Subject: Mobile base for our robot soccer teams

Hello,

We supply university teams that play robot soccer indoors, and that use the same robots for research between seasons. We need a mobile base that drives, finds the ball, guides it and kicks it. We expect to sell 30 a year. It is a middle-priced product.

The field is dry carpet with waves of up to 5 mm over the robot's length. The ball is 220 mm across. League rules limit the height to 800 mm. The body should turn inside a 500 mm circle, not counting whatever guides or kicks the ball, and the overall length must stay under 650 mm, also during a kick. Two people lift it, so please stay under 35 kg.

It should drive at about 1 m/s and get there within a second, with 5 kg of the team's equipment on top. It must run for 3 hours and recharge overnight from a mains socket. The face that strikes the ball should reach 2.5 m/s. If the kicker uses a store that is filled at the field side, we want 15 kicks from one filling; halls have mains and 12 bar air. No more than a third of the ball's diameter may sit between the guides.

The robot must find a ball 4 m away in any direction, notice obstacles all round, and know on which side it was touched. One stop control must cut the drives and leave the kicker limp.

Our software runs on an EBX single-board computer, 203 × 146 mm. Students must reach it without dismantling the robot, and get the batteries out without disturbing the electronics. The robots travel by van, so nothing heavy may shift at 2 g.

Our workshop has mills, lathes, a welding bench and printers. Local suppliers do sheet metal, castings, mouldings, rubber, springs, coatings and circuit boards.

Regards,
Product manager, teaching robots

The designer's answer:

**What the field asks of the drive**

I allow 32 kg for the robot and 5 kg for equipment. Reaching 1 m/s in a second takes 37 kg × 1 m/s² = 37 N. On 200 mm wheels that is 1.9 N m at each of two wheels, before rolling losses.

Three omnidirectional wheels would let the robot move sideways. But one drive, from box side to encoder, is 146 mm long. Three of them meet at the centre and take the batteries' room. Two wheels on one axle still turn the body on the spot, and the two drives fit end to end with 3 mm between their encoders.

Each wheel gets a 40 W brushed gearmotor: 0.16 N m × 24 × 0.8 = 3 N m at 95 rpm, which is 0.995 m/s. The wheel shaft runs in two 6001 bearings, so the gearbox carries little wheel load. The wheel's middle lies 9 mm outside the outer bearing's middle. With 110 N on a wheel that bearing sees 110 × 23 / 14 = 180 N, far below its rating of over 2 kN. Keys carry the torque.

**Keeping two wheels on a wavy carpet**

Two wheels need support in front and behind. Two rigid casters would lift the wheels off on a bump. The front ball is therefore fixed and the rear one is sprung, with 10 mm of travel up and 3 mm down. Its spring gives 2.17 N/mm × 25 mm = 54 N at rest. A 5 mm rise under the front ball squeezes it by 4.6 mm, and the wheels keep about 150 N between them.

**Three hours from two blocks**

The electronics draw about 32 W. Drives at half their rated current average 2 × 1.1 A × 24 V = 53 W. Three hours take 255 Wh. One 12 V 18 Ah block holds 216 Wh and falls short; two in series hold 432 Wh. They are lead-acid, 5.7 kg each, which costs mass but keeps the price down and needs only a simple built-in 2 A charger.

One block lies over the motors and the other stands behind them. Both slide out at a latched rear door. Straps hold them down, and two padded rails on the door stop them from behind.

**A faceted body for the sensors**

A rolled drum would leave a 43 mm sonar rim standing about 1 mm off the curve. Sixteen flat facets, each 80 mm wide, seat the sonars flat. Fifteen carry sonars; the front one carries a camera, with a small optical range finder above it. The drum is laser-cut and folded from 2 mm aluminium in two halves, of seven and nine facets. At 30 a year this needs no tooling. An extruded rubber bumper, mitred at each corner, holds switch strips in six zones.

**Seeing all round**

Several cameras round the drum would each need a place that a sonar uses, and more computing. One camera looking up at a cone sees the full circle. The cone's flank slopes 28°, so a vertical ray leaves 56° from straight down. A ball at 4 m lies about 82° from straight down, so the camera must see 26° off its axis; the mirror's edge allows 36°. Floor nearer than about 1.2 m falls into the cone's small rounded tip, so a second camera watches the front.

The mirror is turned from aluminium, polished and plated. Three 1.5 mm steel fins, edge-on to the camera, hold it up. Fins of 3 mm would each hide 3.3°, more than the 3.2° that a ball spans at 4 m. A clear tube would have no fins in view, but it reflects and scratches.

**A slow cylinder and a fast plate**

A cylinder pushing the ball directly moves at about 0.8 m/s, too slow for the 2.5 m/s asked. It would also need room low in the nose. I hang it in front of the drum, 402 mm up, and let it pull a lever. The trunnions lie 59 mm above the fulcrum and the ball's middle 232 mm below it: 0.8 × 232 / 59 = 3.1 m/s.

On the rod side of a 20 mm piston, 8 bar gives 236 mm² × 0.8 MPa = 188 N. Over 30 mm that is 5.6 J. If the kick misses, two 6 J shock absorbers take it over 8 mm, at a mean of 0.7 kN. Two M5 screws tie the kicker's bracket to a 4 mm steel plate behind the front facet, which spreads this load.

The lever is welded from laser-cut steel and one sawn bar. Two links carry its fulcrum, because the trunnions move in a straight line and the fulcrum must give way slightly. The bracket and cross-head are milled from 6061. The kick plate is 90 × 145 mm and meets the ball at its middle. Its lower edge hangs 46 mm up at rest and passes about 19 mm above the floor. Four turned fingers beside it keep the ball in front.

A 0.8 litre bottle filled to 12 bar gives 0.8 × 4 = 3.2 litres of free air above 8 bar. One cycle uses 16.5 cm³ × 9 bar absolute = 0.15 litre, so about 21 kicks, or about 17 with the tubes counted.

**One lid for everything on top**

The computer hangs under the lid; the air system, tower and kicker ride on a 12 mm PVC plate above it. Removing each for service would break cables and camera alignment, so the whole lid hinges at the rear. Two gas springs give 17.5 N m against its 22 N m when shut, and lift it from 10° on. The kicker bracket's two lower screws also lock the lid. Pulling it shut takes about 44 N at its front edge, where fingers can be crushed, so a bow handle stands on top at the front left. There it takes 44 × 406 / 362 = 49 N.

Leads crossing the hinge form a loop and are tied to a bar, so they pull on no plug. Motor and encoder leads rise through grommets in the drum floor. Air runs in 8 mm tube to the regulator and 6 mm tube to the cylinder.

The stop button at the rear opens two relays in series ahead of the drives, and drops a dump valve that vents the kicker.

**Building it**

Clinch nuts go into the sheets first. The casters, front panel and bench-built drives join the tub. Then come the drum floor with its boards, the rear half of the drum, the lid with its air system and tower, and the front half. The battery shelf, wheels, kicker, fingers and lever follow; the batteries and the door go on last.

**Check against the brief**

The model still lacks touch switches at the kicker and fingers, two more range finders, plugs for the standing battery, a foot against tipping, a catch for the lid and sealed bearings, and must not be sold without them.

- Height: met, 694 of 800 mm.
- Body circle: met, 438 of 500 mm over the bumper's corners.
- Length: met, 563 of 650 mm at rest and about 562 mm at the end of the kick. The lever's switch strip adds a few millimetres at rest.
- Mass: to be weighed. The budget is 30 kg; adding up the pieces gives about 32 kg of the 35 allowed, before the missing parts.
- Speed: met, 0.995 m/s at rated torque.
- Acceleration with 5 kg: met on torque, 1.9 N m plus rolling losses against 3 at full speed and up to 7.5 below it. The front ball stays down to about 1.4 m/s².
- Equipment: met for the load. The 50 N passes through spacers to the lid, where even on one spacer in the middle it gives only 15 MPa, against a yield of 160; the front corner pair sits about 20 mm inside the drum wall. Room is to be tested: the plate's largest free area is a strip of about 75 × 215 mm left of the tower. Four M5 inserts there, 50 × 145 mm apart, keep the 5 kg from falling off; their heads lie under the plate, so that a pull can't draw them out. Screws may enter the plate by 14 mm at most, or they meet the lid.
- Three hours: to be tested; it depends on how hard the robot is driven.
- Overnight charge: met after three hours' driving. 255 Wh / 24 V = 10.6 Ah, which with 15% for losses takes 6 hours at 2 A plus the final taper. Flat batteries take over 10.
- Strike speed: to be tested; 3.1 m/s worked out.
- Fifteen kicks: met by calculation, about 17, if the bottle stays on the hose until it has cooled.
- Ball between guides: met, 53 of 220 mm, or 24%, against a third.
- Ball at 4 m: to be tested. In three narrow directions a fin hides about 1.7° (1.5 mm at 52 mm from the axis) of the ball's 3.2°, which leaves a sliver of about 0.75° on either side. Whether the slivers are enough to find it is to be tested, and so is the thin fins' stiffness; if they are not, the robot must turn a little to see the ball. Elsewhere the mirror allows it, but the camera's angle of view and sharpness are not proven.
- Obstacles all round: to be tested dead ahead, where the camera takes the sonar's place. The neighbouring sonars look 22.5° to either side, so 1 m ahead of them their axes pass 77 + 1000 × tan 22.5° = 491 mm from the middle. The range finder above the camera watches the middle itself, but its beam is narrow; whether it fills the gap, or a thin obstacle slips in beside it, is to be tested. The sum calls for two more finders, aimed outward; their places are to be worked out.
- Touch on every side: missed at the kicker, which stands 133 mm ahead of the bumper, and at the finger tips, 34 mm ahead. A padded switch strip must cover the lever's front edge above the ball, and the fingers need switches too; the strip's mass slows the kick a little. To be worked out are leads that follow the swinging lever and the lid, a finger mount that yields to an obstacle but not to the ball, and the inputs for them.
- Carpet waves: met for driving, and by calculation for kicking. A 5 mm dip under the front ball lowers the swinging plate by about 11 mm. A plate reaching 15 mm lower would clear a flat floor by only 5 mm and scrape; this one clears it by about 19 mm. The 8 mm left let the front ball sink 8 × 148 / 314 = 3.8 mm deeper into the pile than the wheels.
- Stop: met. The wheels have no brakes and coast.
- Computer: met, with the lid open; the team's equipment comes off first, since the gas springs are not sized for it.
- Batteries: met, though the standing one must come out first and its terminals need a tool. A slipped spanner could short them if they were bare, so each terminal has a rubber cap, and only one may be open at a time. Short leads with plugs must still spare the tool; their place is to be worked out, as the fuse sits only 16 mm from the terminal.
- Van at 2 g: the battery strap holds against an upward pull, at 97 MPa of at least 160. Sideways the battery leans on one of its 2 mm legs; that bending is to be worked out, and the tray may need side stops. The lid puts (2 × 22 + 17.5) / 0.406 = 150 N on its two M5 screws, which is little for them; the door latches are to be tested.
- Cost: not costed. The parts must be priced at 30 a year, against a target that the product manager has yet to name.

Other weak spots remain. The front camera looks out between the lever's sides, about 25° each way. With the lid open the robot settles back about 4° onto its rear caster. A fixed foot farther back must stop it tipping; its reach is to be worked out, batteries out and equipment on, and its height, so that it clears the carpet's waves. Whoever grips the lid by its edge instead of its handle can still crush fingers, worst with equipment left on. A catch that holds the lid a hand's breadth open must be added. The bearing housings have no seals, so the bearings must become 6001-2RS, of the same size, to keep fluff out.

design.py (build123d, millimetres) builds the pieces and their assembly, and ends with product, the parts list, where each made piece names the folder of its shop programs. Its other words: bodies: what moves as one, the first standing still; joins: how the copies of a body hold; joints: a tree, each at 0 in the pose drawn; after: joints that move first; holds_by: the pair that keeps a setting, or hand, or load; stops: copies that meet at the end of a range; loops: pins that close a linkage; followers: pushed along until they touch; rolls: how it runs on the floor; springs: their two ends; cables: drawn only; order: each copy with the way it comes from, and how far; show: about six seconds of the product at work; comes_out: pulls right out; along: threaded on before the wire is fixed; in_place: wound, tied or threaded where it sits; carries: the load of its use; yearly: how many are made in a year; spec: the ratings, loads, sizes and flows of such a product; drives: what moves each axis; tools: tool points with their payload. Part 1 of 4:

FILE: design.py
"""It faces -y."""

import math
from functools import cache

from build123d import *


# ---- Stock and standards
SHEET, SHEET_R = 2, 2
PLATE, PLATE_R = 3, 4
PITCH = {3: 0.5, 4: 0.7, 5: 0.8, 6: 1, 8: 1.25, 10: 1}  # M10 is the shock absorbers' fine thread
CLEAR = {3: 3.4, 4: 4.5, 5: 5.5, 6: 6.6, 8: 9}
CLINCH = {3: 4.2, 4: 5.4, 5: 6.4}
COUNTERSINK = {3: 6.72, 4: 8.96, 5: 11.2, 6: 13.44}  # ISO 10642
G18, G18_PITCH = 9.7, 0.907  # G1/8 air port
LEAD_IN = 0.5
BORE_D, BORE_DEPTH = {4: 8, 5: 10}, {4: 4.5, 5: 5.5}  # counterbores for socket screws
# Depths of blind threads
HOUSING_THREAD, SHAFT_THREAD, TONGUE_THREAD, CHEEK_THREAD, MIRROR_THREAD = 9, 13, 16, 17, 12
LINK_THREAD, TRUNNION_THREAD, FULCRUM_THREAD, FINGER_THREAD, SHOCK_THREAD = 10, 11, 9, 12, 34

# ---- Lower box
BOX_HALF, BOX_BOTTOM, BOX_TOP = 147.5, 20, 226
BOX_FRONT, BOX_REAR = -100, 120
BOX_FLANGE, FLANGE_X = 26, 130
NOSE_Y, NOSE_HALF, NOSE_Z, NOSE_ANGLE, NOSE_ROOT = -172, 69, 56, 30, 134
PANEL_TOP, PANEL_LIP = 219, -74
PANEL_HALF = BOX_HALF - PLATE
PANEL_CORNER = NOSE_Y + (PANEL_HALF - NOSE_HALF) * math.tan(math.radians(NOSE_ANGLE))
DOOR_Y, DOOR_HALF, DOOR_CORNER = 166, 102, 140
TAIL_HALF = 137
FLOOR_TOP = BOX_BOTTOM + PLATE
LATCH_HEIGHTS = (42, 183)
NOTCH_HALF, NOTCH_H = 3, 8  # reliefs at the foot of the front panel's bends
INLET_W, INLET_H, INLET_L, INLET_RISE = 27.2, 31, 20, 4  # snap-in IEC 60320 C14 with a fuse drawer over its pins

# ---- Batteries: two 12 V 18 Ah blocks; one lies over the motors, one stands behind it, and both slide out at the door
BATTERY_L, BATTERY_W, BATTERY_H = 181, 77, 167
PACK_Y, PACK_SCREW_X, PACK_EAR, STRAP_W, STRAP_PLAY = 91.5, 105, 116, 40, 2
SHELF_Z, SHELF_FRONT, SHELF_REAR, SHELF_FLANGE, SHELF_STRAP_Y = 134, -68, 51, 26, -5
PACK_FRONT, PACK_REAR = PACK_Y - BATTERY_W / 2, PACK_Y + BATTERY_W / 2
STRAP_TOP = SHELF_Z + SHEET + BATTERY_W + STRAP_PLAY
TRAY_LIP, TRAY_RISE = 22, STRAP_TOP - STRAP_PLAY - BATTERY_H - SHEET - FLOOR_TOP  # the tray lifts the standing battery up to its strap
RAIL_HEIGHTS, RAIL_HALF, RAIL_H, RAIL_SCREW_X, RAIL_NOSE = (80, 140), 80, 19, 60, 106
PAD_L, PAD_H, PAD_T, PAD_GAP = 80, 12, 3, 2  # the latches draw the door in by the last millimetre
LINER_L, LINER_T, LINER_HEIGHTS = 20, STRAP_PLAY, (151, 70)  # felt fills the play round both batteries and lets them slide
PULL_W, PULL_T, PULL_Z, PULL_END = 20, 1, 165, 158
PLUG_X, PLUG_Y, PLUG_Z, PLUG_L, PLUG_GRIP = 126, 100, 192, 41, 8
POLE_X, POLE_Y, POLE_Z = 78, 26, 160
FUSE_L, FUSE_W, FUSE_H, FUSE_TAB = 26, 14, 12, 14

# ---- Ball casters: ball, body, flange, height under the flange, height in all.
FRONT_CASTER, REAR_CASTER = (22.2, 36, 45, 9.8, 29.5), (15.9, 24, 31, 9.5, 21)
FOOT_Y, FOOT_D = -148, 45
# The rear one is sprung, so that the wheels keep their grip on an uneven floor: 54 N as it stands, 76 N at the top
TAIL_CASTER_Y, TAIL_TRAVEL, TAIL_DROP, CASTER_RING_D, RING_PCD, RING_Z, RING_SPIGOT = 136, 10, 3, 55, 48, 12.5, 38.6
PLUNGER_D, PLUNGER_H, PLUNGER_BORE, PLUNGER_STEP, PLUNGER_COLLAR, PLUNGER_COLLAR_T = 34, 22, 30.5, 6, 38, 2
CASTER_CAP_D, CASTER_CAP_T, CASTER_CAP_FLANGE, CASTER_VENT = 42, 2, 3, 5
SPRING_D, SPRING_WIRE, SPRING_COILS, SPRING_FREE, SPRING_L = 29.5, 2, 3.5, 51, PLUNGER_H - PLUNGER_STEP + TAIL_TRAVEL

# ---- Wheel drive
WHEEL_D, TYRE_W, TRACK = 200, 40, 345
TYRE_R, TYRE_CROWN, CROWN_R, CROWN_HALF = 7, 3.5, 40, 5
TYRE_STRETCH, BEAD_W, BEAD_H = 2, 8, 3  # the tyre is stretched on, and its bead drops into a groove of the rim
RIM_D, RIM_W, RIM_BORE = 180, 36, 164
RIBS, RIB_T, RIB_H, RIB_FROM, RIB_TO, RIB_R = 10, 4, 6, 35, 86, 4
WHEEL_AT = TRACK / 2 - BOX_HALF
WEB_AT, WEB_T, DISH_D = 32, 6.5, 60
HOUSING_D, HOUSING_FROM, HOUSING_TO, HOUSING_NOSE, HOUSING_THROAT = 62, -19, 23, 38, 24
HOUSING_FLANGE_D, HOUSING_FLANGE_T, HOUSING_PCD = 92, 5, 80
BEARING_BORE, BEARING_D, BEARING_W, BEARING_AT, SPACER_L, SPACER_D, SPACER_BORE = 12, 28, 8, -2, 6, 16, 12.2  # 6001, push fits; the rings are held end to end
CIRCLIP_D, CIRCLIP_W = 29.4, 1.3  # DIN 472 groove for a 28 bore
OUTER_BEARING_AT, OUTER_SPACER_D = BEARING_AT + BEARING_W + SPACER_L, BEARING_D - 0.1
MOTOR_PLATE_T, MOTOR_SPIGOT, MOTOR_PLATE_PCD = 5, 2.5, 52
GEAR_D, GEAR_L, GEAR_PILOT, GEAR_PCD, GEAR_SHAFT, GEAR_SHAFT_L = 42, 40, 20, 35, 12, 18.5
MOTOR_D, MOTOR_L, ENCODER_D, ENCODER_L = 40, 68, 36, 14
GEAR_AT = HOUSING_FROM - MOTOR_PLATE_T
COLLAR_D, SHOULDER_D, COLLAR_FROM, SHAFT_TO, SOCKET_L, GEAR_KEY_AT, KEY_HOLE = 22, 17, -16, 38.5, 11, -11, 7
HUB_D, HUB_T, HUB_PILOT, HUB_L, HUB_PCD = 58, 6, 26, 13, 44
HUB_AT = WEB_AT - HUB_T
KEY_W, KEY_L, KEY_AT, KEY_FLOOR, KEYWAY_TO = 4, 10, 32, 3.5, 7.8  # DIN 6885 for a 12 shaft

# ---- Sensor drum, bumper and lid
FACETS, APOTHEM, DRUM_TOP = 16, 201, 362
FACET_TURN = 360 / FACETS
FACET_HALF = APOTHEM * math.tan(math.radians(FACET_TURN / 2))
FRONT_FACETS, REAR_FACETS, SEAM_GAP = range(-3, 4), range(4, 13), 0.5
SEAM_Z, SEAM_H, SEAM_LEG = 339, 42, 20
TAB_W, TAB_H, TAB_SCREW_Z = 64, 18, 237
SONAR_Z, SONAR_HOLE, SONAR_FACE, SONAR_RIM, SONAR_RIM_T, SONAR_SCREW = 270, 39, 38.4, 43, 2, 20
RETAINER_D, RETAINER_T, RETAINER_EAR, SONAR_RECESS, LUG_D = 50, 6, 5, 43.4, 6
CAMERA_HOLE, CAMERA_SPACER, BRIDGE_W = 43, 45, 16
FINDER_Z, FINDER_L, FINDER_H, FINDER_D, FINDER_EAR, FINDER_PITCH = 306, 44.5, 16, 13.5, 3, 37  # optical range finder above the front camera
BUMPER_H, BUMPER_T, STRIP_H, STRIP_T, STRIP_SUNK = 20, 12, 12, 4, 2
BUMPER_Z = BOX_TOP + BUMPER_H / 2  # flush with the drum's lower edge
STRIP_FOOT, STRIP_BARB, KEY_WAY_D = 1, 0.6, 8.5  # the strips snap into the bumper, and cover the holes over the drum's screws
ZONES = {0: 3, 3: 3, 5.5: 2, 8: 3, 10.5: 2, 13: 3}  # middle facet: facets covered
ZONE_LEADS, LEAD_HOLE = (0, 2, 6, 8, 10, 14), 4
DECK = DRUM_TOP + PLATE
HINGE_Y, HINGE_Z, HINGE_L, HINGE_LEAF, LID_OPEN = 204.5, 368.5, 70, 32, 90
HINGE_SCREW_Z = HINGE_Z - 22
BRACE_TOP, BRACE_W, BRACE_H, BRACE_HALF, BRACE_EDGE = 357.5, 22, 18.5, 35, 8
BRACE_TABS = {6: (0, BRACE_HALF), **dict.fromkeys((7, 8, 9), (-BRACE_HALF, BRACE_HALF)), 10: (-BRACE_HALF, 0)}  # facet: its tab's ends
LOCK_X, LOCK_Z = 23.5, 332.5
LOCK_PLATE_L, LOCK_PLATE_H, LOCK_PLATE_T, LOCK_STUD_X = 72, 28, 4, 10
VENT_D, VENT_PITCH, VENT_X, VENT_Y, VENT_ROWS = 3.5, 7, 57, -138, (10, 8, 7, 6, 4)
# Two gas springs 6/15 carry the lid: 100 N each when open and 130 N shut, which is 17.5 N m against the lid's 22; from 10 degrees on they lift it
STAY_X, STAY_SPACER, STAY_LUG, STAY_PIN = 130, 7, (-100, 345), (118, 313)
STAY_D, STAY_ROD, STAY_BORE, STAY_TUBE, STAY_PISTON, EYE_D, EYE_T = 15, 6, 12, (12, 195), (24, 32), 14, 2.5
POST_HALF, POST_FOOT, POST_SCREW, EAR_HALF, EAR_FOOT = 16, 26, (17, 8.5), 16, 25
LACING_Y, LACING_HALF, LACING_W, LACING_POST = 156, 66, 12, 22
GROMMET_HOLE, GROMMET_BORE, WAY_D = 24, 19, 12  # a USB plug passes the grommet
ANTENNA_THREAD, ANTENNA_H, NETWORK_THREAD, NETWORK_L = 6, 78, 20, 30
OUTLET_W, OUTLET_L = 15, 10
HANDLE_L, HANDLE_H, HANDLE_T, HANDLE_W, HANDLE_THREAD = 64, 32, 8, 10, 10

# ---- Boards: length, width, place on the drum floor
BOARD_T, BOARD_POST, BOARD_EDGE = 1.6, 10, 5
BOARDS = {"Sonar board": (150, 64, -100), "Controller board": (150, 76, -14), "Power board": (180, 112, 86)}
SOCKETS = {  # where the leads plug in, on each board
    "Sonar board": {"link": (0, 0), "finder": (0, -24),
                    **{k: (s * (16 * n - 6), -24) for s in (-1, 1) for n in range(1, 5) for k in [s * n % 16]},
                    **{k: (s * (138 - 16 * n), 24) for s in (-1, 1) for n in range(5, 9 if s > 0 else 8) for k in [s * n % 16]}},
    "Controller board": {"sonars": (0, -30), "power": (0, 30), "serial": (40, 30), "right encoder": (-42, -30), "left encoder": (42, -30),
                         0: (68, -18), 2: (68, 0), 6: (68, 18), 8: (-68, 18), 10: (-68, 0), 14: (-68, -18)},
    "Power board": {"battery": (-81, 8), "charger": (-81, 31), "right motor": (-83, -28), "left motor": (83, -28), "control": (0, -41),
                    "dump": (-59, 49), "panel": (-39, 49), "stop": (-17, 49), "valve": (45, 49), "PC": (19, 48)},
}
PC_L, PC_W, PC_Y, PC_POST = 203, 146, -12, 14  # EBX
DISK_Y = 123  # 2.5 inch disk; its screws lie behind the adapter plate

# ---- Adapter plate and air system
ADAPTER_HALF, ADAPTER_FRONT, ADAPTER_REAR, ADAPTER_T, ADAPTER_LIFT, TONGUE_HALF = 145, -130, 85, 12, 3, 39
ADAPTER_Z = DECK + ADAPTER_LIFT
ADAPTER_TOP = ADAPTER_Z + ADAPTER_T
INSERT_D, INSERT_L, INSERT_HEAD = 7, 10, 1
BOTTLE_D, BOTTLE_FRONT, BOTTLE_L = 72, -104, 270
BOTTLE_PAD, BOTTLE_PAD_T, BAND_T, BAND_W, BAND_Y, BAND_SCREW = 2, 2.5, 1, 12, 73, 49
BOTTLE_Z = ADAPTER_TOP + BOTTLE_PAD + BOTTLE_D / 2
VALVE_W, VALVE_T, VALVE_LEAN, VALVE_FOOT, VALVE_RISE = 37, 18, 45, -176, 13
VALVE_CAP, VALVE_BODY, VALVE_COIL, VALVE_PORT = 14, 53, 17, 43
COIL_W, PILOT_W = 21, 13

# ---- Tower
CHEEK_X, CHEEK_T, CHEEK_L, CHEEK_H, CHEEK_SCREW = 61.5, 15, 124, 76, 45
DISC_D, DISC_T, DISC_HOLE = 188, 15, 48
DISC_Z = ADAPTER_TOP + CHEEK_H
FIN_Z, FIN_T = DISC_Z + DISC_T, 1.5  # thin, so that a fin can't hide a whole ball
FIN_IN, FIN_OUT, FIN_KNEE, FIN_H, FIN_TIP, FIN_NECK, FIN_TOOTH = 32.5, 92.5, 132, 197, 58, 63, 56
ANGLE_FROM, ANGLE_TO, ANGLE_H, ANGLE_FOOT, ANGLE_SCREW_Z = 33, 89, 25, 23, 19
CAP_D, CAP_RING_T, CAP_SLOT, CAP_GAP, CAP_DISC_T = 136, 14, 3, 1.5, 6.5
CAP_Z = FIN_Z + FIN_H
CAP_TOP = CAP_Z + CAP_RING_T + CAP_GAP + CAP_DISC_T
MIRROR_D, MIRROR_H, MIRROR_TIP_R, MIRROR_SPIGOT, MIRROR_SPIGOT_H = 108, 28, 12, 20, 12
HOLDER_Z, HOLDER_T, HOLDER_D, HOLDER_W, HOLDER_TO, CLAMP_RECESS = 524, 15, 38, 24, 42.5, 3.5
STEM_D, STEM_H, STEM_SPIGOT = 24, 8, 12
CAMERA_L, CAMERA_D, CAMERA_H = 74, 40, 46

# ---- Kicker; points are (y, z)
STROKE, CYLINDER_W, CYLINDER_L, CYLINDER_Z, CYLINDER_BOLTS, YOKE_T, YOKE_GAP, YOKE_BOLTS = 30, 36, 68, 402, 22, 8, 4.5, 12
BRACKET_HALF, BRACKET_Z, BRACKET_D, BRACKET_STEP, BRACKET_SHOULDER, BRACKET_T = 39.8, 326, 40, 355, 381, 16
PORT_RISE = 3.5
# Two shock absorbers behind the cross head end the kick, and a rubber buffer behind the plate ends the return
SHOCK_X, SHOCK_Z, SHOCK_POST_D, SHOCK_L, SHOCK_STROKE, RETURN_D, PISTON_SPARE = 26, 393, 14, 32, 8, 20, 1
CYLINDER_Y = -APOTHEM - BRACKET_T
YOKE_Y = CYLINDER_Y - CYLINDER_L - YOKE_GAP - STROKE - YOKE_T
HEAD_HALF, HEAD_T, HEAD_ARM = 33, 12, 22
TRUNNION, FULCRUM, LINK_PIVOT = (YOKE_Y - HEAD_T / 2, CYLINDER_Z), (-314, 343), (-209.5, 358)
LEVER_HALF, LEVER_T, LEVER_TOP, LEVER_BROW, LEVER_CROWN = 39.5, 6, 437, -348, 38
RUNG = (-334, 378)
KICK_Y, KICK_Z, KICK_W, KICK_H = -196, 46, 90, 145
SHAFT_D, SHAFT_HALF, BUSH_D, SLEEVE_D, SLEEVE_L = 8, 40, 11, 8, 2.9
TRUNNION_D, TRUNNION_SEAT = 7, 3  # the sleeves sit in bores of the cross head
LINK_T, LINK_W = 2.5, 16
FINGER_X, FINGER_Z, FINGER_RISE, FINGER_D, FINGER_L, UPRIGHT_W = 118, 113, 40, 17, 45, 20
FINGER_PLATE_T, UPRIGHT_T = 4, 6

UP, DOWN, FORE, AFT, LEFT, RIGHT = (0, 0, 1), (0, 0, -1), (0, -1, 0), (0, 1, 0), (1, 0, 0), (-1, 0, 0)
SIDES, HANDS = (-1, 1), ("right", "left")
ON_BASE = (Align.CENTER, Align.CENTER, Align.MIN)
HANGING = (Align.CENTER, Align.CENTER, Align.MAX)


# ---- Places. A place's z points out of the work, toward a screw's head.
def facing(at, way):
    return Location(Plane(at, x_dir=AFT if abs(way[0]) > 0.9 else LEFT, z_dir=way))


def raised(places, height):
    return [p * Pos(0, 0, height) for p in places]


def behind(places, depth):
    """The same holes seen from the far side of the work, where a nut sits."""
    return [p * Pos(0, 0, -depth) * Rot(180, 0, 0) for p in places]


def circle_of(count, pcd, z=0, start=0):
    return [Rot(0, 0, start + 360 * k / count) * Pos(pcd / 2, 0, z) for k in range(count)]


def on_each(homes, places):
    return [h * p for h in homes for p in places]


def facet(k, across=0, z=0):
    """A place on the outside of facet k; 0 is the front."""
    return Rot(0, 0, k * FACET_TURN) * facing((across, -APOTHEM, z), FORE)


def cheek_panel(along, z):
    """A place on the slanted corner of the front panel that carries the controls."""
    return Pos(-NOSE_HALF, NOSE_Y) * Rot(0, 0, -NOSE_ANGLE) * facing((-along, 0, z), FORE)


def swung(point, centre, angle):
    return tuple(Vector(centre) + (Vector(point) - Vector(centre)).rotate(Axis.Z, angle))[:2]


BOX = Pos(0, 0, BOX_BOTTOM)
PANEL = Pos(0, 0, NOSE_Z)
DOOR = Pos(0, 0, FLOOR_TOP)
PACK = Pos(0, PACK_Y, FLOOR_TOP)
SHELF = Pos(0, 0, SHELF_Z)
SHELF_STRAP = SHELF * Pos(0, SHELF_STRAP_Y)
DRUM = Pos(0, 0, BOX_TOP)
LID = Pos(0, 0, DRUM_TOP)
ADAPTER = Pos(0, 0, ADAPTER_Z)
DISC = Pos(0, 0, DISC_Z)
BRACKET = Pos(0, -APOTHEM, BRACKET_Z)
BRACE = Pos(0, 0, BRACE_TOP)
LOCK_PLATE = facet(0, 0, LOCK_Z) * Pos(0, 0, -SHEET - LOCK_PLATE_T)
FINGER_PLATE = facing((0, NOSE_Y, FINGER_Z), FORE)
DRIVES = [Pos(s * BOX_HALF, 0, WHEEL_D / 2) * Rot(0, s * 90, 0) * Rot(0, 0, 90 + s * 90) for s in SIDES]
BATTERIES = [PACK * Pos(0, 0, TRAY_RISE + SHEET) * Rot(0, 0, 180), SHELF * Pos(0, PACK_FRONT - BATTERY_H, SHEET + BATTERY_W / 2) * Rot(-90, 0, 0)]
POLE_TOP = FLOOR_TOP + TRAY_RISE + SHEET + POLE_Z - 2.5
TERMINALS = [Pos(s * POLE_X, -POLE_Y, POLE_Z - 5) * Rot(0, 0, 90 - s * 90) for s in SIDES]
RAILS = [Pos(0, 0, z) for z in RAIL_HEIGHTS]
FUSE = facing((BATTERY_L / 2 + STRAP_PLAY + SHEET, PACK_Y, POLE_TOP), LEFT)
MOTOR_X = BOX_HALF + GEAR_AT - GEAR_L - MOTOR_L
MOTOR_ENDS = [facing((s * MOTOR_X, 0, WHEEL_D / 2), (s, 0, 0)) for s in SIDES]
FINS = [Pos(0, 0, FIN_Z) * Rot(0, 0, turn) for turn in (0, 120, 240)]
ANGLE_MIDDLE = (ANGLE_FROM + ANGLE_TO) / 2
ANGLES = [f * Pos(ANGLE_MIDDLE, 0) * Rot(0, 0, turn) * Pos(0, FIN_T / 2) for f, turn in zip(FINS, (180, 0, 0))]
SEAMS = [Rot(0, 0, s * REAR_FACETS[0] * FACET_TURN - s * FACET_TURN / 2) * Pos(0, 0, SEAM_Z) for s in SIDES]
VALVE_BRACKET = Pos(0, VALVE_FOOT, ADAPTER_TOP)
VALVE = VALVE_BRACKET * Pos(0, 0, SHEET) * Rot(VALVE_LEAN, 0, 0) * Pos(0, VALVE_RISE)
VALVE_PILOT = VALVE * Pos((VALVE_W - PILOT_W) / 2, 2 * VALVE_CAP + VALVE_BODY, 0.2)
CYLINDER = facing((0, CYLINDER_Y, CYLINDER_Z), FORE)
HEAD = facing((0, YOKE_Y, CYLINDER_Z), FORE)
REGULATOR = Pos(-120, -85, ADAPTER_TOP)
BOTTLE = facing((0, BOTTLE_FRONT, BOTTLE_Z), FORE)
HOLDER = Pos(0, 0, HOLDER_Z)
PC = Pos(0, PC_Y, DECK - PC_POST) * Rot(0, 180, 0)
DISK = Pos(0, DISK_Y, DRUM_TOP) * Rot(0, 180, 0)
EYE_X = STAY_X + STAY_SPACER + SLEEVE_L / 2
POST_X = 2 * EYE_X - STAY_X
POST_KNEE = Pos(PLATE, (APOTHEM - SHEET) * math.sqrt(2) - POST_X - PLATE - STAY_PIN[0]) * Rot(0, 0, 45)
STAY_POSTS = [Pos(s * POST_X, *STAY_PIN) * Rot(0, 90 - s * 90, 0) for s in SIDES]
STAY_EARS = [Pos(s * STAY_X, STAY_LUG[0], DRUM_TOP) * Rot(0, 0, 90 - s * 90) for s in SIDES]
LACING_BAR = Pos(0, LACING_Y, DECK - LACING_POST - SHEET)
HANDLE = Rot(0, 0, 33) * Pos(0, -188, DECK)
BOARD_AT = {name: Pos(0, y, BOX_TOP + BOARD_POST) for name, (_, _, y) in BOARDS.items()}
CAMERAS = [Pos(0, 0, HOLDER_Z + HOLDER_T + STEM_H), facet(0, 0, SONAR_Z) * Pos(0, 0, -SHEET - CAMERA_SPACER) * Rot(0, 0, 20)]

# Hole patterns, each shared by the pieces that it joins and by its screws
FLANGE_HOLES = [Pos(s * FLANGE_X, y, BOX_TOP + SHEET) for s in SIDES for y in (-85, 100)]
PANEL_HOLES = [facing((s * BOX_HALF, -86, z), (s, 0, 0)) for s in SIDES for z in (76, 197)]
HOUSING_BOLTS = circle_of(4, HOUSING_PCD, HOUSING_FLANGE_T, 45)
MOTOR_PLATE_BOLTS = behind(circle_of(4, MOTOR_PLATE_PCD, GEAR_AT, 45), 0)
GEAR_BOLTS = circle_of(4, GEAR_PCD, HOUSING_FROM)
WHEEL_BOLTS = circle_of(5, HUB_PCD, WEB_AT + WEB_T)
SET_SCREW = facing((0, 0, GEAR_KEY_AT), LEFT)
KEY_SEATS = [facing((KEY_FLOOR, 0, z), LEFT) for z in (GEAR_KEY_AT, KEY_AT)]
STRAP_BOLTS = [facing((s * PACK_SCREW_X, y, 0), DOWN) for s in SIDES for y in (-11, 11)]
PACK_HOLES = raised(on_each([PACK], STRAP_BOLTS), PLATE)
SHELF_STRAP_HOLES = on_each([SHELF_STRAP], STRAP_BOLTS)
SHELF_HOLES = [facing((s * BOX_HALF, y, SHELF_Z + 17), (s, 0, 0)) for s in SIDES for y in (-55, 45)]
FUSE_BOLT = [Pos(0, -FUSE_TAB)]
RAIL_BOLTS = [facing((s * RAIL_SCREW_X, DOOR_Y, RAIL_H - 8), AFT) for s in SIDES]
RAIL_HOLES = on_each(RAILS, RAIL_BOLTS)
TAIL_CASTER = Pos(0, TAIL_CASTER_Y, FLOOR_TOP)
RING_BOLTS = circle_of(3, RING_PCD, start=-90)
RING_HOLES = on_each([TAIL_CASTER], RING_BOLTS)
FOOT_HOLE = [Pos(0, FOOT_Y, NOSE_Z)]
# Earth studs in the front panel, the tub and the drum floor, on spots that are masked from the powder
EARTH = [facing((-45, NOSE_Y + SHEET, 91), AFT), Pos(-45, -132, NOSE_Z), facing((-108, -92, BOX_TOP), DOWN)]
EARTH_WALLS, NUT_H, LUG_T = (SHEET, PLATE, SHEET), 3.2, 0.8
LATCHES = [Location(Plane((s * BOX_HALF, BOX_REAR, z), x_dir=AFT, z_dir=(s, 0, 0))) for s in SIDES for z in LATCH_HEIGHTS]
LATCH_BOLTS, KEEPER_BOLTS = ([Pos(x, y) for y in (-7, 7)] for x in (-9, 10))
INLET = cheek_panel(46, 183)
CONTROLS_HOLE = [cheek_panel(72, 157)]
BUTTONS = [cheek_panel(along, 156) for along in (57, 28)]
LAMPS = [cheek_panel(along, 139) for along in (43, 28)]
CHARGER = facing((0, NOSE_Y + SHEET, 172), AFT)
CHARGER_HOLES = [facing((s * 57, NOSE_Y, 195), FORE) for s in SIDES]
FINGER_PLATE_BOLTS = [Pos(s * 30, 0, FINGER_PLATE_T) for s in SIDES]
RETURN_BOLT = [Pos(0, 0, FINGER_PLATE_T)]
UPRIGHTS = [FINGER_PLATE * Pos(s * FINGER_X, 0, FINGER_PLATE_T) for s in SIDES]
FINGERS = on_each(UPRIGHTS, [Pos(0, s * FINGER_RISE, UPRIGHT_T) for s in SIDES])
TAB_HOLES = [facet(k, 0, TAB_SCREW_Z) for k in range(-3, 13, 2)]
SEAM_HOLES = [facet(s * (3.5 + t / 2), -s * t * (FACET_HALF - 13), SEAM_Z + z) for s in SIDES for t in SIDES for z in (-13, 13)]
EYES = [facet(k, 0, SONAR_Z) for k in range(FACETS)]
EYE_BOLTS = [Pos(s * SONAR_SCREW, -s * SONAR_SCREW) for s in SIDES]
SONAR_LUG = Rot(0, 0, -45) * Pos(SONAR_RIM / 2, 0)
STOP_BUTTON = facet(9, 0, 322)
FINDER = facet(0, 0, FINDER_Z)
FINDER_BOLTS = [Pos(s * FINDER_PITCH / 2, 0, FINDER_EAR) for s in SIDES]
STRIP_WAYS = [facet(k, 0, BUMPER_Z) for k in ZONE_LEADS] + [FINDER]  # the last is for the range finder's lead
GROMMETS = [Pos(s * 106, y, BOX_TOP + SHEET) for s in SIDES for y in (-45, 32)]
SHELF_GROMMETS = raised(GROMMETS, SHELF_Z - BOX_TOP)
BOARD_BOLTS = {name: [Pos(s * (length / 2 - BOARD_EDGE), t * (width / 2 - BOARD_EDGE)) for s in ((-1, 0, 1) if name == "Power board" else SIDES) for t in SIDES]
               for name, (length, width, _) in BOARDS.items()}
BOARD_HOLES = [BOARD_AT[name] * p for name in BOARDS for p in BOARD_BOLTS[name]]
PC_BOLTS = [Pos(s * (PC_L / 2 - 5), t * (PC_W / 2 - 5)) for s in SIDES for t in SIDES]
DISK_BOLTS = [Pos(s * 38.3, t * 30.86) for s in SIDES for t in SIDES]  # SFF-8201
DISK_HOLES = behind(on_each([DISK], DISK_BOLTS), PLATE)
HINGE = Pos(0, HINGE_Y, HINGE_Z)
HINGE_LID_HOLES = [Pos(x, HINGE_Y - 22, DECK) for x in (-24, 0, 24)]
HINGE_DRUM_HOLES = [facet(8, x, HINGE_SCREW_Z) for x in (-24, 0, 24)]
BRACE_HOLES = [facet(k, end - s * BRACE_EDGE, HINGE_SCREW_Z) for k, ends in BRACE_TABS.items() if k != 8 for s, end in zip(SIDES, ends)]
POST_HOLES = on_each(STAY_POSTS, [POST_KNEE * facing((SHEET, POST_SCREW[0], s * POST_SCREW[1]), LEFT) for s in SIDES])
EAR_HOLES = on_each(STAY_EARS, [facing((-16, s * 9, -PLATE), DOWN) for s in SIDES])
EAR_PIVOTS = [facing((s * STAY_X, *STAY_LUG), (s, 0, 0)) for s in SIDES]
POST_PIVOTS = [facing((s * POST_X, *STAY_PIN), (-s, 0, 0)) for s in SIDES]
STAY_PIVOTS = EAR_PIVOTS + POST_PIVOTS
LACING_HOLES = [LACING_BAR * facing((s * LACING_HALF, 0, 0), DOWN) for s in SIDES]
LONG_STUDS, SHORT_STUDS = ([Pos(s * 178, y, DRUM_TOP) for s in SIDES] for y in (62, -78))
OUTLETS = [Pos(-159, y, DECK) for y in (14, -45)]
OUTLET_BOLTS = [Pos(s * 12.5, 0) for s in SIDES]
DECK_HOLES = [Pos(61, -170, DECK), Pos(77, -136, DECK), Pos(93, -161, DECK), Pos(158, 51, DECK)]
HANDLE_FEET = [facing((s * HANDLE_L / 2, 0, 0), DOWN) for s in SIDES]
HANDLE_HOLES = raised(on_each([HANDLE], HANDLE_FEET), PLATE)
VALVE_WAY, CAMERA_WAY, ANTENNA, NETWORK = Pos(-46, -139, DECK), Pos(-68, 104, DECK), Pos(68, 130, DECK), Pos(100, 114, DECK)
ADAPTER_HOLES = [Pos(s * 135, y, ADAPTER_TOP) for s in SIDES for y in (-120, 75)]
TONGUE_HOLES = [Pos(s * 12, -189, ADAPTER_TOP) for s in SIDES]
EQUIPMENT_HOLES = [Pos(x, y, ADAPTER_Z) for x in (82, 132) for y in (-95, 50)]  # for the team's equipment, left of the tower
CHEEKS = [Pos(s * CHEEK_X, 0, ADAPTER_TOP) for s in SIDES]
CHEEK_BOLTS = [Pos(0, s * CHEEK_SCREW, CHEEK_H) for s in SIDES]
DISC_SPARE = [Pos(-85, 12, DISC_T)]
BANDS = [Pos(0, s * BAND_Y, ADAPTER_TOP) for s in SIDES]
BAND_BOLTS = [Pos(s * BAND_SCREW, 0, BAND_T) for s in SIDES]
REGULATOR_BOLTS = [Pos(10, 28), Pos(-10, 0)]
CHEEK_HOLES = behind(on_each(CHEEKS, CHEEK_BOLTS), CHEEK_H + ADAPTER_T)
ADAPTER_THREADS = raised(on_each(BANDS, BAND_BOLTS), -BAND_T) + on_each([REGULATOR], REGULATOR_BOLTS)
VALVE_BOLTS = [Pos(-14.5, VALVE_PORT + 9, VALVE_T), Pos(14.5, VALVE_PORT, VALVE_T)]
VALVE_PORTS = [facing((s * VALVE_W / 2, VALVE_PORT + y, VALVE_T / 2), (s, 0, 0)) for s, y in ((-1, 0), (1, 8.5), (1, -8.5))]
VALVE_EXHAUSTS = [facing((-VALVE_W / 2, VALVE_PORT + s * 17, VALVE_T / 2), RIGHT) for s in SIDES]
CYLINDER_PORTS = [facing((CYLINDER_W / 2, PORT_RISE, z), LEFT) for z in (CYLINDER_L - 7, 7)]
REGULATOR_IN, REGULATOR_OUT = facing((18.5, -30, 35), LEFT), facing((-10, -40, 17), FORE)
ANGLE_BOLTS = [facing((s * 20.5, PLATE, ANGLE_SCREW_Z), AFT) for s in SIDES]
ANGLE_FOOT_BOLT = [Pos(0, 16, PLATE)]
STEM_CLAMP = Rot(0, 0, -15) * facing((0, 0, HOLDER_T / 2), FORE)
FIN_CLAMP = facing(((FIN_IN + HOLDER_TO) / 2, 0, HOLDER_T / 2), AFT)
LOCK_HOLES, LOCK_STUDS = ([facet(0, s * x, LOCK_Z) for s in SIDES] for x in (LOCK_X, LOCK_STUD_X))
BRACKET_HOLES = [facing((s * 29, CYLINDER_Y, ADAPTER_Z + ADAPTER_T / 2), FORE) for s in SIDES]
CYLINDER_HOLES = behind([CYLINDER * p for p in GridLocations(CYLINDER_BOLTS, CYLINDER_BOLTS, 2, 2).local_locations], 0)
SHOCK_POSTS = [facing((s * SHOCK_X, CYLINDER_Y, SHOCK_Z), FORE) for s in SIDES]
SHOCK_HOLES = behind(SHOCK_POSTS, 0)
HEAD_BOLTS = [Pos(s * YOKE_BOLTS / 2, -s * YOKE_BOLTS / 2, HEAD_T) for s in SIDES]
HEAD_SPARES = [Pos(s * YOKE_BOLTS / 2, s * YOKE_BOLTS / 2, HEAD_T) for s in SIDES]
TRUNNIONS = [facing((s * HEAD_HALF, *TRUNNION), (s, 0, 0)) for s in SIDES]
SHAFT_ENDS = [facing((s * SHAFT_HALF, *FULCRUM), (s, 0, 0)) for s in SIDES]
LINK_PIVOTS = [facing((s * BRACKET_HALF, *LINK_PIVOT), (s, 0, 0)) for s in SIDES]
TRUNNION_L = TRUNNION_SEAT + LEVER_HALF - HEAD_HALF + 0.5
LINK_L = math.dist(FULCRUM, LINK_PIVOT)
STAY_L = math.dist(swung(STAY_LUG, (HINGE_Y, HINGE_Z), -LID_OPEN), STAY_PIN)
STAY_SHUT = math.dist(STAY_LUG, STAY_PIN)


# ---- Sketches and features
def outline(corners):
    """A face through corners (x, y), or (x, y, radius) where the corner is rounded."""
    runs = []
    for before, corner, after in zip(corners[-1:] + corners[:-1], corners, corners[1:] + corners[:1]):
        tip, radius = Vector(corner[:2]), corner[2] if len(corner) > 2 else 0
        back, on = (Vector(before[:2]) - tip).normalized(), (Vector(after[:2]) - tip).normalized()
        half = math.acos(back.dot(on)) / 2
        reach = radius / math.tan(half)
        crown = tip + (back + on).normalized() * (radius / math.sin(half) - radius) if radius else None
        runs.append((tip + back * reach, crown, tip + on * reach))
    edges = []
    for (start, crown, end), following in zip(runs, runs[1:] + runs[:1]):
        if crown is not None:
            edges.append(Edge.make_three_point_arc(start, crown, end))
        if (following[0] - end).length > 1e-6:
            edges.append(Edge.make_line(end, following[0]))
    face = Face(Wire(edges))
    return face if face.normal_at().Z > 0 else -face


def folded(path, thickness, radius):
    """The section of a bent sheet that lies to the left of path; radius is inside the bends (one for all, or a list), or None for mitres."""
    points = [Vector(p) for p in path]
    lefts = [(b - a).normalized().rotate(Axis.Z, 90) for a, b in zip(points, points[1:])]
    near, far = [], []
    for k, point in enumerate(points):
        a, b = lefts[max(k - 1, 0)], lefts[min(k, len(lefts) - 1)]
        other = point + (a + b) * (thickness / (1 + a.dot(b)))
        radii = (0, 0)
        if radius and 0 < k < len(lefts):
            inner = radius[k - 1] if isinstance(radius, list) else radius
            radii = (inner + thickness, inner) if a.cross(b).Z > 0 else (inner, inner + thickness)
        near.append((point.X, point.Y, radii[0]))
        far.append((other.X, other.Y, radii[1]))
    return outline(near + far[::-1])


def both_halves(half):
    """Corners of one half, followed by their mirror images."""
    return half + [(-c[0], *c[1:]) for c in half[::-1]]


def turned(profile):
    """The half section of a round piece from its corners (diameter, z) or (diameter, z, radius)."""
    return Plane.XZ * outline([(c[0] / 2, *c[1:]) for c in profile])


def holes(places, d, depth, home=Location()):
    with Locations(*[home.inverse() * p for p in places]):
        Cylinder(d / 2, depth, align=HANGING, mode=Mode.SUBTRACT)


def drilled(places, d, depth, home=Location()):
    """Blind holes that end in the drill's point."""
    holes(places, d, depth, home)
    with Locations(*[home.inverse() * p for p in behind(places, depth)]):
        Cone(d / 2, 0, 0.3 * d, align=ON_BASE, mode=Mode.SUBTRACT)


def tapped(places, size, depth, home=Location()):
    """Blind threads, drilled three pitches deeper."""
    holes(places, size, depth, home)
    drilled(places, round(size - PITCH[size], 1), depth + 3 * PITCH[size], home)


def countersunk(places, size, depth, home=Location()):
    holes(places, CLEAR[size], depth, home)
    with Locations(*[home.inverse() * p for p in behind(places, 0)]):
        Cone(COUNTERSINK[size] / 2, 0, COUNTERSINK[size] / 2, align=ON_BASE, mode=Mode.SUBTRACT)


def drum_point(k, across, apothem=APOTHEM):
    return swung((across, -apothem), (0, 0), k * FACET_TURN)


def on_facets(places, facets):
    """Those places that lie on the given facets."""
    number = lambda way: round(math.degrees(math.atan2(way.X, -way.Y)) / FACET_TURN) % FACETS
    return [p for p in places if number(p.z_axis.direction) in [k % FACETS for k in facets]]


# ---- Lower box
def make_tub():
    height, lip = BOX_TOP - BOX_BOTTOM, BOX_FRONT - PLATE - PLATE_R
    tail_y = DOOR_Y - (TAIL_HALF - DOOR_HALF) * (DOOR_Y - DOOR_CORNER) / (BOX_HALF - DOOR_HALF)
    with BuildPart() as tub:
        section = folded(both_halves([(-BOX_HALF + BOX_FLANGE, height), (-BOX_HALF, height), (-BOX_HALF, 0)]), PLATE, PLATE_R)
        extrude(Plane.XZ.offset(-BOX_REAR) * section, BOX_REAR - BOX_FRONT)
        # The floor steps up under the nose and runs on under the door
        step = NOSE_Z - PLATE - BOX_BOTTOM
        extrude(Plane.YZ * folded([(NOSE_Y, step), (lip, step), (lip, 0), (BOX_FRONT + 10, 0)], PLATE, PLATE_R), NOSE_ROOT, both=True)
        for s in SIDES:
            corner = outline([(s * NOSE_HALF, NOSE_Y), (s * PANEL_HALF, NOSE_Y), (s * PANEL_HALF, PANEL_CORNER)])
            extrude(Plane.XY.offset(step) * corner, PLATE, mode=Mode.SUBTRACT)
        extrude(outline(both_halves([(TAIL_HALF, BOX_REAR), (TAIL_HALF, tail_y), (DOOR_HALF, DOOR_Y)])), PLATE)
        holes(DRIVES, HOUSING_D + 0.4, PLATE, BOX)
        holes(raised(on_each(DRIVES, HOUSING_BOLTS), -HOUSING_FLANGE_T), CLINCH[5], PLATE, BOX)
        holes(raised(FLANGE_HOLES, -SHEET), CLINCH[4], PLATE, BOX)
        holes(PANEL_HOLES + PACK_HOLES + SHELF_HOLES, CLEAR[4], PLATE, BOX)
        holes(EARTH[1:2], 4, PLATE, BOX)
        holes([TAIL_CASTER], RING_SPIGOT + 0.4, PLATE, BOX)
        holes(on_each(LATCHES, LATCH_BOLTS), CLINCH[3], PLATE, BOX)
        holes(FOOT_HOLE, CLEAR[8], PLATE, BOX)
        holes(RING_HOLES, CLEAR[3], PLATE, BOX)
    return tub.part


def make_front_panel():
    with BuildPart() as panel:
        path = both_halves([(-PANEL_HALF, PANEL_LIP), (-PANEL_HALF, PANEL_CORNER), (-NOSE_HALF, NOSE_Y)])
        extrude(folded(path, SHEET, SHEET_R), PANEL_TOP - NOSE_Z)
        holes(raised(PANEL_HOLES, -PLATE), CLINCH[4], SHEET, PANEL)
        holes(CHARGER_HOLES, CLEAR[4], SHEET, PANEL)
        holes(raised(on_each([FINGER_PLATE], FINGER_PLATE_BOLTS + RETURN_BOLT), -FINGER_PLATE_T), CLINCH[5], SHEET, PANEL)
        holes(CONTROLS_HOLE, CLEAR[3], SHEET, PANEL)
        holes(BUTTONS, 16.3, SHEET, PANEL)
        holes(LAMPS, 5.3, SHEET, PANEL)
        holes(EARTH[:1], 4, SHEET, PANEL)
        with BuildSketch(PANEL.inverse() * INLET * Pos(0, INLET_RISE)):
            RectangleRounded(INLET_W + 0.4, INLET_H + 0.4, 2)
        extrude(amount=-SHEET, mode=Mode.SUBTRACT)
        with Locations(*[Pos(s * NOSE_HALF, NOSE_Y) * Rot(0, 0, s * turn) for s in SIDES for turn in (0, NOSE_ANGLE)]):
            Box(2 * NOTCH_HALF, 2 * SHEET + 2, NOTCH_H, align=ON_BASE, mode=Mode.SUBTRACT)
    return panel.part


def make_door():
    with BuildPart() as door:
        path = both_halves([(BOX_HALF, BOX_REAR), (BOX_HALF, DOOR_CORNER), (DOOR_HALF, DOOR_Y)])
        extrude(folded(path, SHEET, SHEET_R), BOX_TOP - FLOOR_TOP - 1)
        holes(on_each(LATCHES, KEEPER_BOLTS), CLINCH[3], SHEET, DOOR)
        holes(RAIL_HOLES, CLEAR[4], SHEET, DOOR)
        with BuildSketch(facing((0, DOOR_Y, 182), AFT)):  # battery vents
            with GridLocations(56, 9, 3, 3):
                SlotOverall(44, 4)
        extrude(amount=-SHEET, mode=Mode.SUBTRACT)
    return door.part


def make_door_rail():
    """It stops the batteries from behind; its horns lead the door in between the tub's sides."""
    front, back, horn = PACK_REAR + PAD_GAP, DOOR_Y - SHEET, PANEL_HALF - 0.5
    with BuildPart() as rail:
        extrude(Plane.YZ * folded([(front, RAIL_H), (front, 0), (back, 0), (back, RAIL_H)], SHEET, SHEET_R), RAIL_HALF, both=True)
        web = [(DOOR_HALF, front + 6, 6), (horn - 20, RAIL_NOSE, 3), (horn - 3, RAIL_NOSE, 2), (horn, RAIL_NOSE + 8), (horn, DOOR_CORNER - 4, 2), (DOOR_HALF + 3, back - 6, 6)]
        extrude(outline(both_halves(web)), SHEET)
        holes(raised(RAIL_BOLTS, -SHEET), CLINCH[4], SHEET)
    return rail.part


def make_battery_tray():
    """A bridge over the rear caster, with a lip in front."""
    lip, leg = -BATTERY_W / 2 - SHEET, BATTERY_L / 2 + STRAP_PLAY - SHEET - 0.5
    with BuildPart() as tray:
        section = folded(both_halves([(-PACK_EAR, 0), (-leg, 0), (-leg, TRAY_RISE)]), SHEET, SHEET_R)
        extrude(Plane.XZ.offset(-BATTERY_W / 2) * section, BATTERY_W - 4)
        extrude(Plane.YZ * folded([(lip, TRAY_RISE + TRAY_LIP), (lip, TRAY_RISE), (0, TRAY_RISE)], SHEET, SHEET_R), leg - 8, both=True)
        holes(STRAP_BOLTS, CLEAR[4], SHEET)
    return tray.part


def make_battery_shelf():
    lip = PACK_FRONT - BATTERY_H - SHEET
    with BuildPart() as shelf:
        section = folded(both_halves([(-PANEL_HALF, SHELF_FLANGE), (-PANEL_HALF, 0)]), SHEET, SHEET_R)
        extrude(Plane.XZ.offset(-SHELF_REAR) * section, SHELF_REAR - SHELF_FRONT)
        extrude(Plane.YZ * folded([(lip, TRAY_LIP), (lip, 0), (SHELF_FRONT + 10, 0)], SHEET, SHEET_R), BATTERY_L / 2, both=True)
        holes(raised(SHELF_HOLES, -PLATE), CLINCH[4], SHEET, SHELF)
        holes(SHELF_STRAP_HOLES, CLEAR[4], SHEET, SHELF)
        holes(SHELF_GROMMETS, GROMMET_HOLE, SHEET, SHELF)
    return shelf.part


def strap_section(top):
    """A hat that the batteries slide through."""
    inside = BATTERY_L / 2 + STRAP_PLAY
    return Plane.XZ * folded(both_halves([(-PACK_EAR, SHEET), (-inside, SHEET), (-inside, top)]), SHEET, SHEET_R)


def make_battery_strap():
    """It holds the standing battery down; the upper one slides out under its bridge."""
    with BuildPart() as strap:
        extrude(strap_section(STRAP_TOP - FLOOR_TOP), STRAP_W / 2, both=True)
        holes(raised(STRAP_BOLTS, -SHEET), CLINCH[4], SHEET)
        holes(on_each([FUSE], FUSE_BOLT), 3, SHEET, PACK)
    return strap.part


def make_shelf_strap():
    with BuildPart() as strap:
        extrude(strap_section(STRAP_TOP - SHELF_Z), STRAP_W / 2, both=True)
        holes(raised(STRAP_BOLTS, -SHEET), CLINCH[4], SHEET)
    return strap.part


def make_battery_pad():
    with BuildPart() as pad:
        with BuildSketch():
            RectangleRounded(PAD_L, PAD_H, 2)
        extrude(amount=PAD_T)
    return pad.part


def make_strap_liner():
    with BuildPart() as liner:
        with BuildSketch():
            RectangleRounded(STRAP_W - 4, LINER_L, 4)
        extrude(amount=LINER_T)
    return liner.part


FOOT_Z, PLUNGER_Z = FRONT_CASTER[3], REAR_CASTER[3]
FOOT_H, FOOT_BORE, FOOT_DEPTH = NOSE_Z - PLATE - FOOT_Z, FRONT_CASTER[1], FRONT_CASTER[4] - FOOT_Z + 1
FOOT_OUTSIDE = [(FOOT_D - 1, 0), (FOOT_D, LEAD_IN), (FOOT_D, FOOT_H - LEAD_IN), (FOOT_D - 1, FOOT_H)]
FOOT_INSIDE = [(FOOT_BORE + 1, 0), (FOOT_BORE, LEAD_IN), (FOOT_BORE, FOOT_DEPTH), (8, FOOT_DEPTH)]
PLUNGER_NECK = PLUNGER_H - PLUNGER_COLLAR_T
PLUNGER_OUTSIDE = [(PLUNGER_D - 1, 0), (PLUNGER_D, LEAD_IN), (PLUNGER_D, PLUNGER_NECK), (PLUNGER_COLLAR, PLUNGER_NECK), (PLUNGER_COLLAR, PLUNGER_H)]
PLUNGER_INSIDE = [(PLUNGER_BORE + 1, PLUNGER_H), (PLUNGER_BORE, PLUNGER_H - LEAD_IN), (PLUNGER_BORE, PLUNGER_STEP), (REAR_CASTER[1], PLUNGER_STEP), (REAR_CASTER[1], 0)]
RING_FLANGE, RING_H, RING_BORE = BOX_BOTTOM - RING_Z, PLUNGER_Z + PLUNGER_NECK - TAIL_DROP - RING_Z, PLUNGER_D + 0.15
RING_OUTSIDE = [(RING_SPIGOT - 1, RING_H), (RING_SPIGOT, RING_H - LEAD_IN), (RING_SPIGOT, RING_FLANGE), (CASTER_RING_D, RING_FLANGE), (CASTER_RING_D, 0)]
RING_INSIDE = [(RING_BORE + 0.8, RING_H), (RING_BORE, RING_H - 0.4), (RING_BORE, 0)]
CASTER_CAP_DEPTH, CASTER_CAP_BORE = PLUNGER_Z + PLUNGER_H + TAIL_TRAVEL - FLOOR_TOP, RING_SPIGOT + 0.2
CASTER_CAP_H = CASTER_CAP_DEPTH + CASTER_CAP_T
CASTER_CAP_OUTSIDE = [(CASTER_CAP_D - 1, CASTER_CAP_H), (CASTER_CAP_D, CASTER_CAP_H - LEAD_IN), (CASTER_CAP_D, CASTER_CAP_FLANGE), (CASTER_RING_D, CASTER_CAP_FLANGE), (CASTER_RING_D, 0)]
CASTER_CAP_INSIDE = [(CASTER_CAP_BORE + 1, 0), (CASTER_CAP_BORE, LEAD_IN), (CASTER_CAP_BORE, CASTER_CAP_DEPTH)]


def make_foot():
    with BuildPart() as foot:
        revolve(turned(FOOT_OUTSIDE + [(8, FOOT_H)] + FOOT_INSIDE[::-1]), Axis.Z)
    return foot.part


def make_caster_ring():
    """It guides the plunger, whose collar lands on it when the robot is lifted."""
    with BuildPart() as ring:
        revolve(turned(RING_OUTSIDE + RING_INSIDE[::-1]), Axis.Z)
        holes(raised(RING_BOLTS, RING_FLANGE), 3, RING_FLANGE)
    return ring.part


def make_caster_plunger():
    with BuildPart() as plunger:
        revolve(turned(PLUNGER_OUTSIDE + PLUNGER_INSIDE), Axis.Z)
    return plunger.part


def make_caster_spring():
    with BuildPart() as spring:
        Cylinder(SPRING_D / 2, SPRING_L, align=ON_BASE)
        holes([Pos(0, 0, SPRING_L)], SPRING_D - 2 * SPRING_WIRE, SPRING_L)
    return spring.part

def make_caster_cap():
    with BuildPart() as cap:
        revolve(turned([(0, CASTER_CAP_H)] + CASTER_CAP_OUTSIDE + CASTER_CAP_INSIDE + [(0, CASTER_CAP_DEPTH)]), Axis.Z)
        holes(raised(RING_BOLTS, CASTER_CAP_FLANGE), CLEAR[3], CASTER_CAP_FLANGE)
        holes([Pos(0, 0, CASTER_CAP_H)], CASTER_VENT, CASTER_CAP_T)
    return cap.part


# ---- Wheel drive. Round pieces are lists of (diameter, z), from the end that is turned first.
CIRCLIP_AT = OUTER_BEARING_AT + BEARING_W
HOUSING_OUTSIDE = [(HOUSING_NOSE - 1, HOUSING_TO), (HOUSING_NOSE, HOUSING_TO - LEAD_IN), (HOUSING_NOSE, HOUSING_FLANGE_T, 1),
                   (HOUSING_FLANGE_D - 1, HOUSING_FLANGE_T), (HOUSING_FLANGE_D, HOUSING_FLANGE_T - LEAD_IN), (HOUSING_FLANGE_D, 0)]
HOUSING_BACK = [(HOUSING_D - 2, HOUSING_FROM), (HOUSING_D, HOUSING_FROM + 1), (HOUSING_D, 0), (HOUSING_FLANGE_D, 0)]
HOUSING_INSIDE = [(BEARING_D + 1, HOUSING_TO), (BEARING_D, HOUSING_TO - LEAD_IN), (BEARING_D, BEARING_AT), (HOUSING_THROAT, BEARING_AT), (HOUSING_THROAT, HOUSING_FROM)]
SPIGOT_D = HOUSING_THROAT - 0.04
MOTOR_PLATE_OUTSIDE = [(SPIGOT_D - 1, HOUSING_FROM + MOTOR_SPIGOT), (SPIGOT_D, HOUSING_FROM + MOTOR_SPIGOT - LEAD_IN), (SPIGOT_D, HOUSING_FROM),
                       (HOUSING_D - 1, HOUSING_FROM), (HOUSING_D, HOUSING_FROM - LEAD_IN), (HOUSING_D, GEAR_AT)]
MOTOR_PLATE_INSIDE = [(GEAR_PILOT, HOUSING_FROM + MOTOR_SPIGOT), (GEAR_PILOT, GEAR_AT)]
HUB_SEAT = BEARING_BORE - 0.03
SHAFT_OUTSIDE = [(HUB_SEAT - 1, SHAFT_TO), (HUB_SEAT, SHAFT_TO - LEAD_IN), (HUB_SEAT, CIRCLIP_AT + 2), (BEARING_BORE, CIRCLIP_AT + 1),
                 (BEARING_BORE, BEARING_AT), (SHOULDER_D, BEARING_AT), (SHOULDER_D, BEARING_AT - 1), (COLLAR_D, BEARING_AT - 1), (COLLAR_D, COLLAR_FROM)]
HUB_OUTSIDE = [(HUB_PILOT - 1.1, HUB_AT + HUB_L), (HUB_PILOT - 0.1, HUB_AT + HUB_L - LEAD_IN), (HUB_PILOT - 0.1, WEB_AT),
               (HUB_D - 1, WEB_AT), (HUB_D, WEB_AT - LEAD_IN), (HUB_D, HUB_AT)]
HUB_INSIDE = [(BEARING_BORE, HUB_AT + HUB_L), (BEARING_BORE, HUB_AT)]
RIM_FROM, RIM_TO = WHEEL_AT - RIM_W / 2, WHEEL_AT + RIM_W / 2
WHEEL_OUTSIDE = [(RIM_D - 2, RIM_FROM), (RIM_D, RIM_FROM + 1), (RIM_D, RIM_TO)]
WHEEL_INSIDE = [(RIM_BORE + 2, RIM_FROM), (RIM_BORE, RIM_FROM + 1), (RIM_BORE, WEB_AT, 3), (HUB_PILOT + 1, WEB_AT), (HUB_PILOT, WEB_AT + LEAD_IN), (HUB_PILOT, WEB_AT + WEB_T)]
GROOVE_D, GROOVE_W, TYRE_BORE = RIM_D - 2 * BEAD_H, BEAD_W + 0.4, RIM_D - TYRE_STRETCH
RIM_GROOVE = [(RIM_D, WHEEL_AT - GROOVE_W / 2), (GROOVE_D, WHEEL_AT - GROOVE_W / 2), (GROOVE_D, WHEEL_AT + GROOVE_W / 2), (RIM_D, WHEEL_AT + GROOVE_W / 2)]
TYRE_HALF = [(GROOVE_D + 0.4, BEAD_W / 2, 1), (TYRE_BORE, BEAD_W / 2), (TYRE_BORE, TYRE_W / 2), (WHEEL_D - 2 * TYRE_CROWN, TYRE_W / 2, TYRE_R), (WHEEL_D, CROWN_HALF, CROWN_R)]
TYRE_SECTION = TYRE_HALF + [(c[0], -c[1], *c[2:]) for c in TYRE_HALF[::-1]]


def make_bearing_housing():
    with BuildPart() as housing:
        revolve(turned(HOUSING_OUTSIDE + HOUSING_BACK[-2::-1] + HOUSING_INSIDE[::-1]), Axis.Z)
        holes([Pos(0, 0, CIRCLIP_AT + CIRCLIP_W)], CIRCLIP_D, CIRCLIP_W)
        holes(HOUSING_BOLTS, CLEAR[5], HOUSING_FLANGE_T)
        tapped(raised(MOTOR_PLATE_BOLTS, -MOTOR_PLATE_T), 4, HOUSING_THREAD)
        holes(raised([SET_SCREW], HOUSING_D / 2), KEY_HOLE, HOUSING_D / 2)  # the key reaches the set screw here
    return housing.part


def make_motor_plate():
    with BuildPart() as plate:
        revolve(turned(MOTOR_PLATE_OUTSIDE + MOTOR_PLATE_INSIDE[::-1]), Axis.Z)
        countersunk(GEAR_BOLTS, 4, MOTOR_PLATE_T)
        holes(MOTOR_PLATE_BOLTS, CLEAR[4], MOTOR_PLATE_T)
    return plate.part


def make_wheel_shaft():
    with BuildPart() as shaft:
        revolve(turned([(0, SHAFT_TO)] + SHAFT_OUTSIDE + [(0, COLLAR_FROM)]), Axis.Z)
        tapped([Pos(0, 0, SHAFT_TO)], 5, SHAFT_THREAD)
        mouth = [facing((0, 0, COLLAR_FROM), DOWN)]
        holes(mouth, GEAR_SHAFT, SOCKET_L)
        holes(mouth, GEAR_SHAFT - 0.2, SOCKET_L + 0.5)
        with Locations((KEYWAY_TO / 2, 0, COLLAR_FROM)):  # the gearhead's key carries the torque; the set screw takes up its play
            Box(KEYWAY_TO, KEY_W, SOCKET_L - 0.5, align=ON_BASE, mode=Mode.SUBTRACT)
        holes(raised([SET_SCREW], COLLAR_D / 2), 4, COLLAR_D / 2)
        with BuildSketch(KEY_SEATS[1]):
            SlotOverall(KEY_L, KEY_W, rotation=90)
        extrude(amount=KEY_W, mode=Mode.SUBTRACT)
    return shaft.part


def make_bearing_spacer():
    with BuildPart() as spacer:
        Cylinder(SPACER_D / 2, SPACER_L, align=ON_BASE)
        holes([Pos(0, 0, SPACER_L)], SPACER_BORE, SPACER_L)
    return spacer.part


def make_outer_spacer():
    with BuildPart() as spacer:
        Cylinder(OUTER_SPACER_D / 2, SPACER_L, align=ON_BASE)
        holes([Pos(0, 0, SPACER_L)], HOUSING_THROAT, SPACER_L)
    return spacer.part


def make_hub():
    with BuildPart() as hub:
        revolve(turned(HUB_OUTSIDE + HUB_INSIDE[::-1]), Axis.Z)
        holes(raised(WHEEL_BOLTS, -WEB_T), 4, HUB_T)
        with Locations((KEYWAY_TO / 2, 0, HUB_AT)):
            Box(KEYWAY_TO, KEY_W, HUB_L, align=ON_BASE, mode=Mode.SUBTRACT)
    return hub.part


@cache
def rib_pocket():
    """The hollow between two ribs of a wheel."""
    with BuildSketch() as pocket:
        Circle(RIB_TO)
        Circle(RIB_FROM, mode=Mode.SUBTRACT)
        half = math.radians(180 / RIBS)
        apex = RIB_T / 2 / math.sin(half)
        add(outline([(apex, 0), (apex + RIM_D, -RIM_D * math.tan(half)), (apex + RIM_D, RIM_D * math.tan(half))]), mode=Mode.INTERSECT)
        fillet(pocket.vertices(), RIB_R)
    return pocket.face()
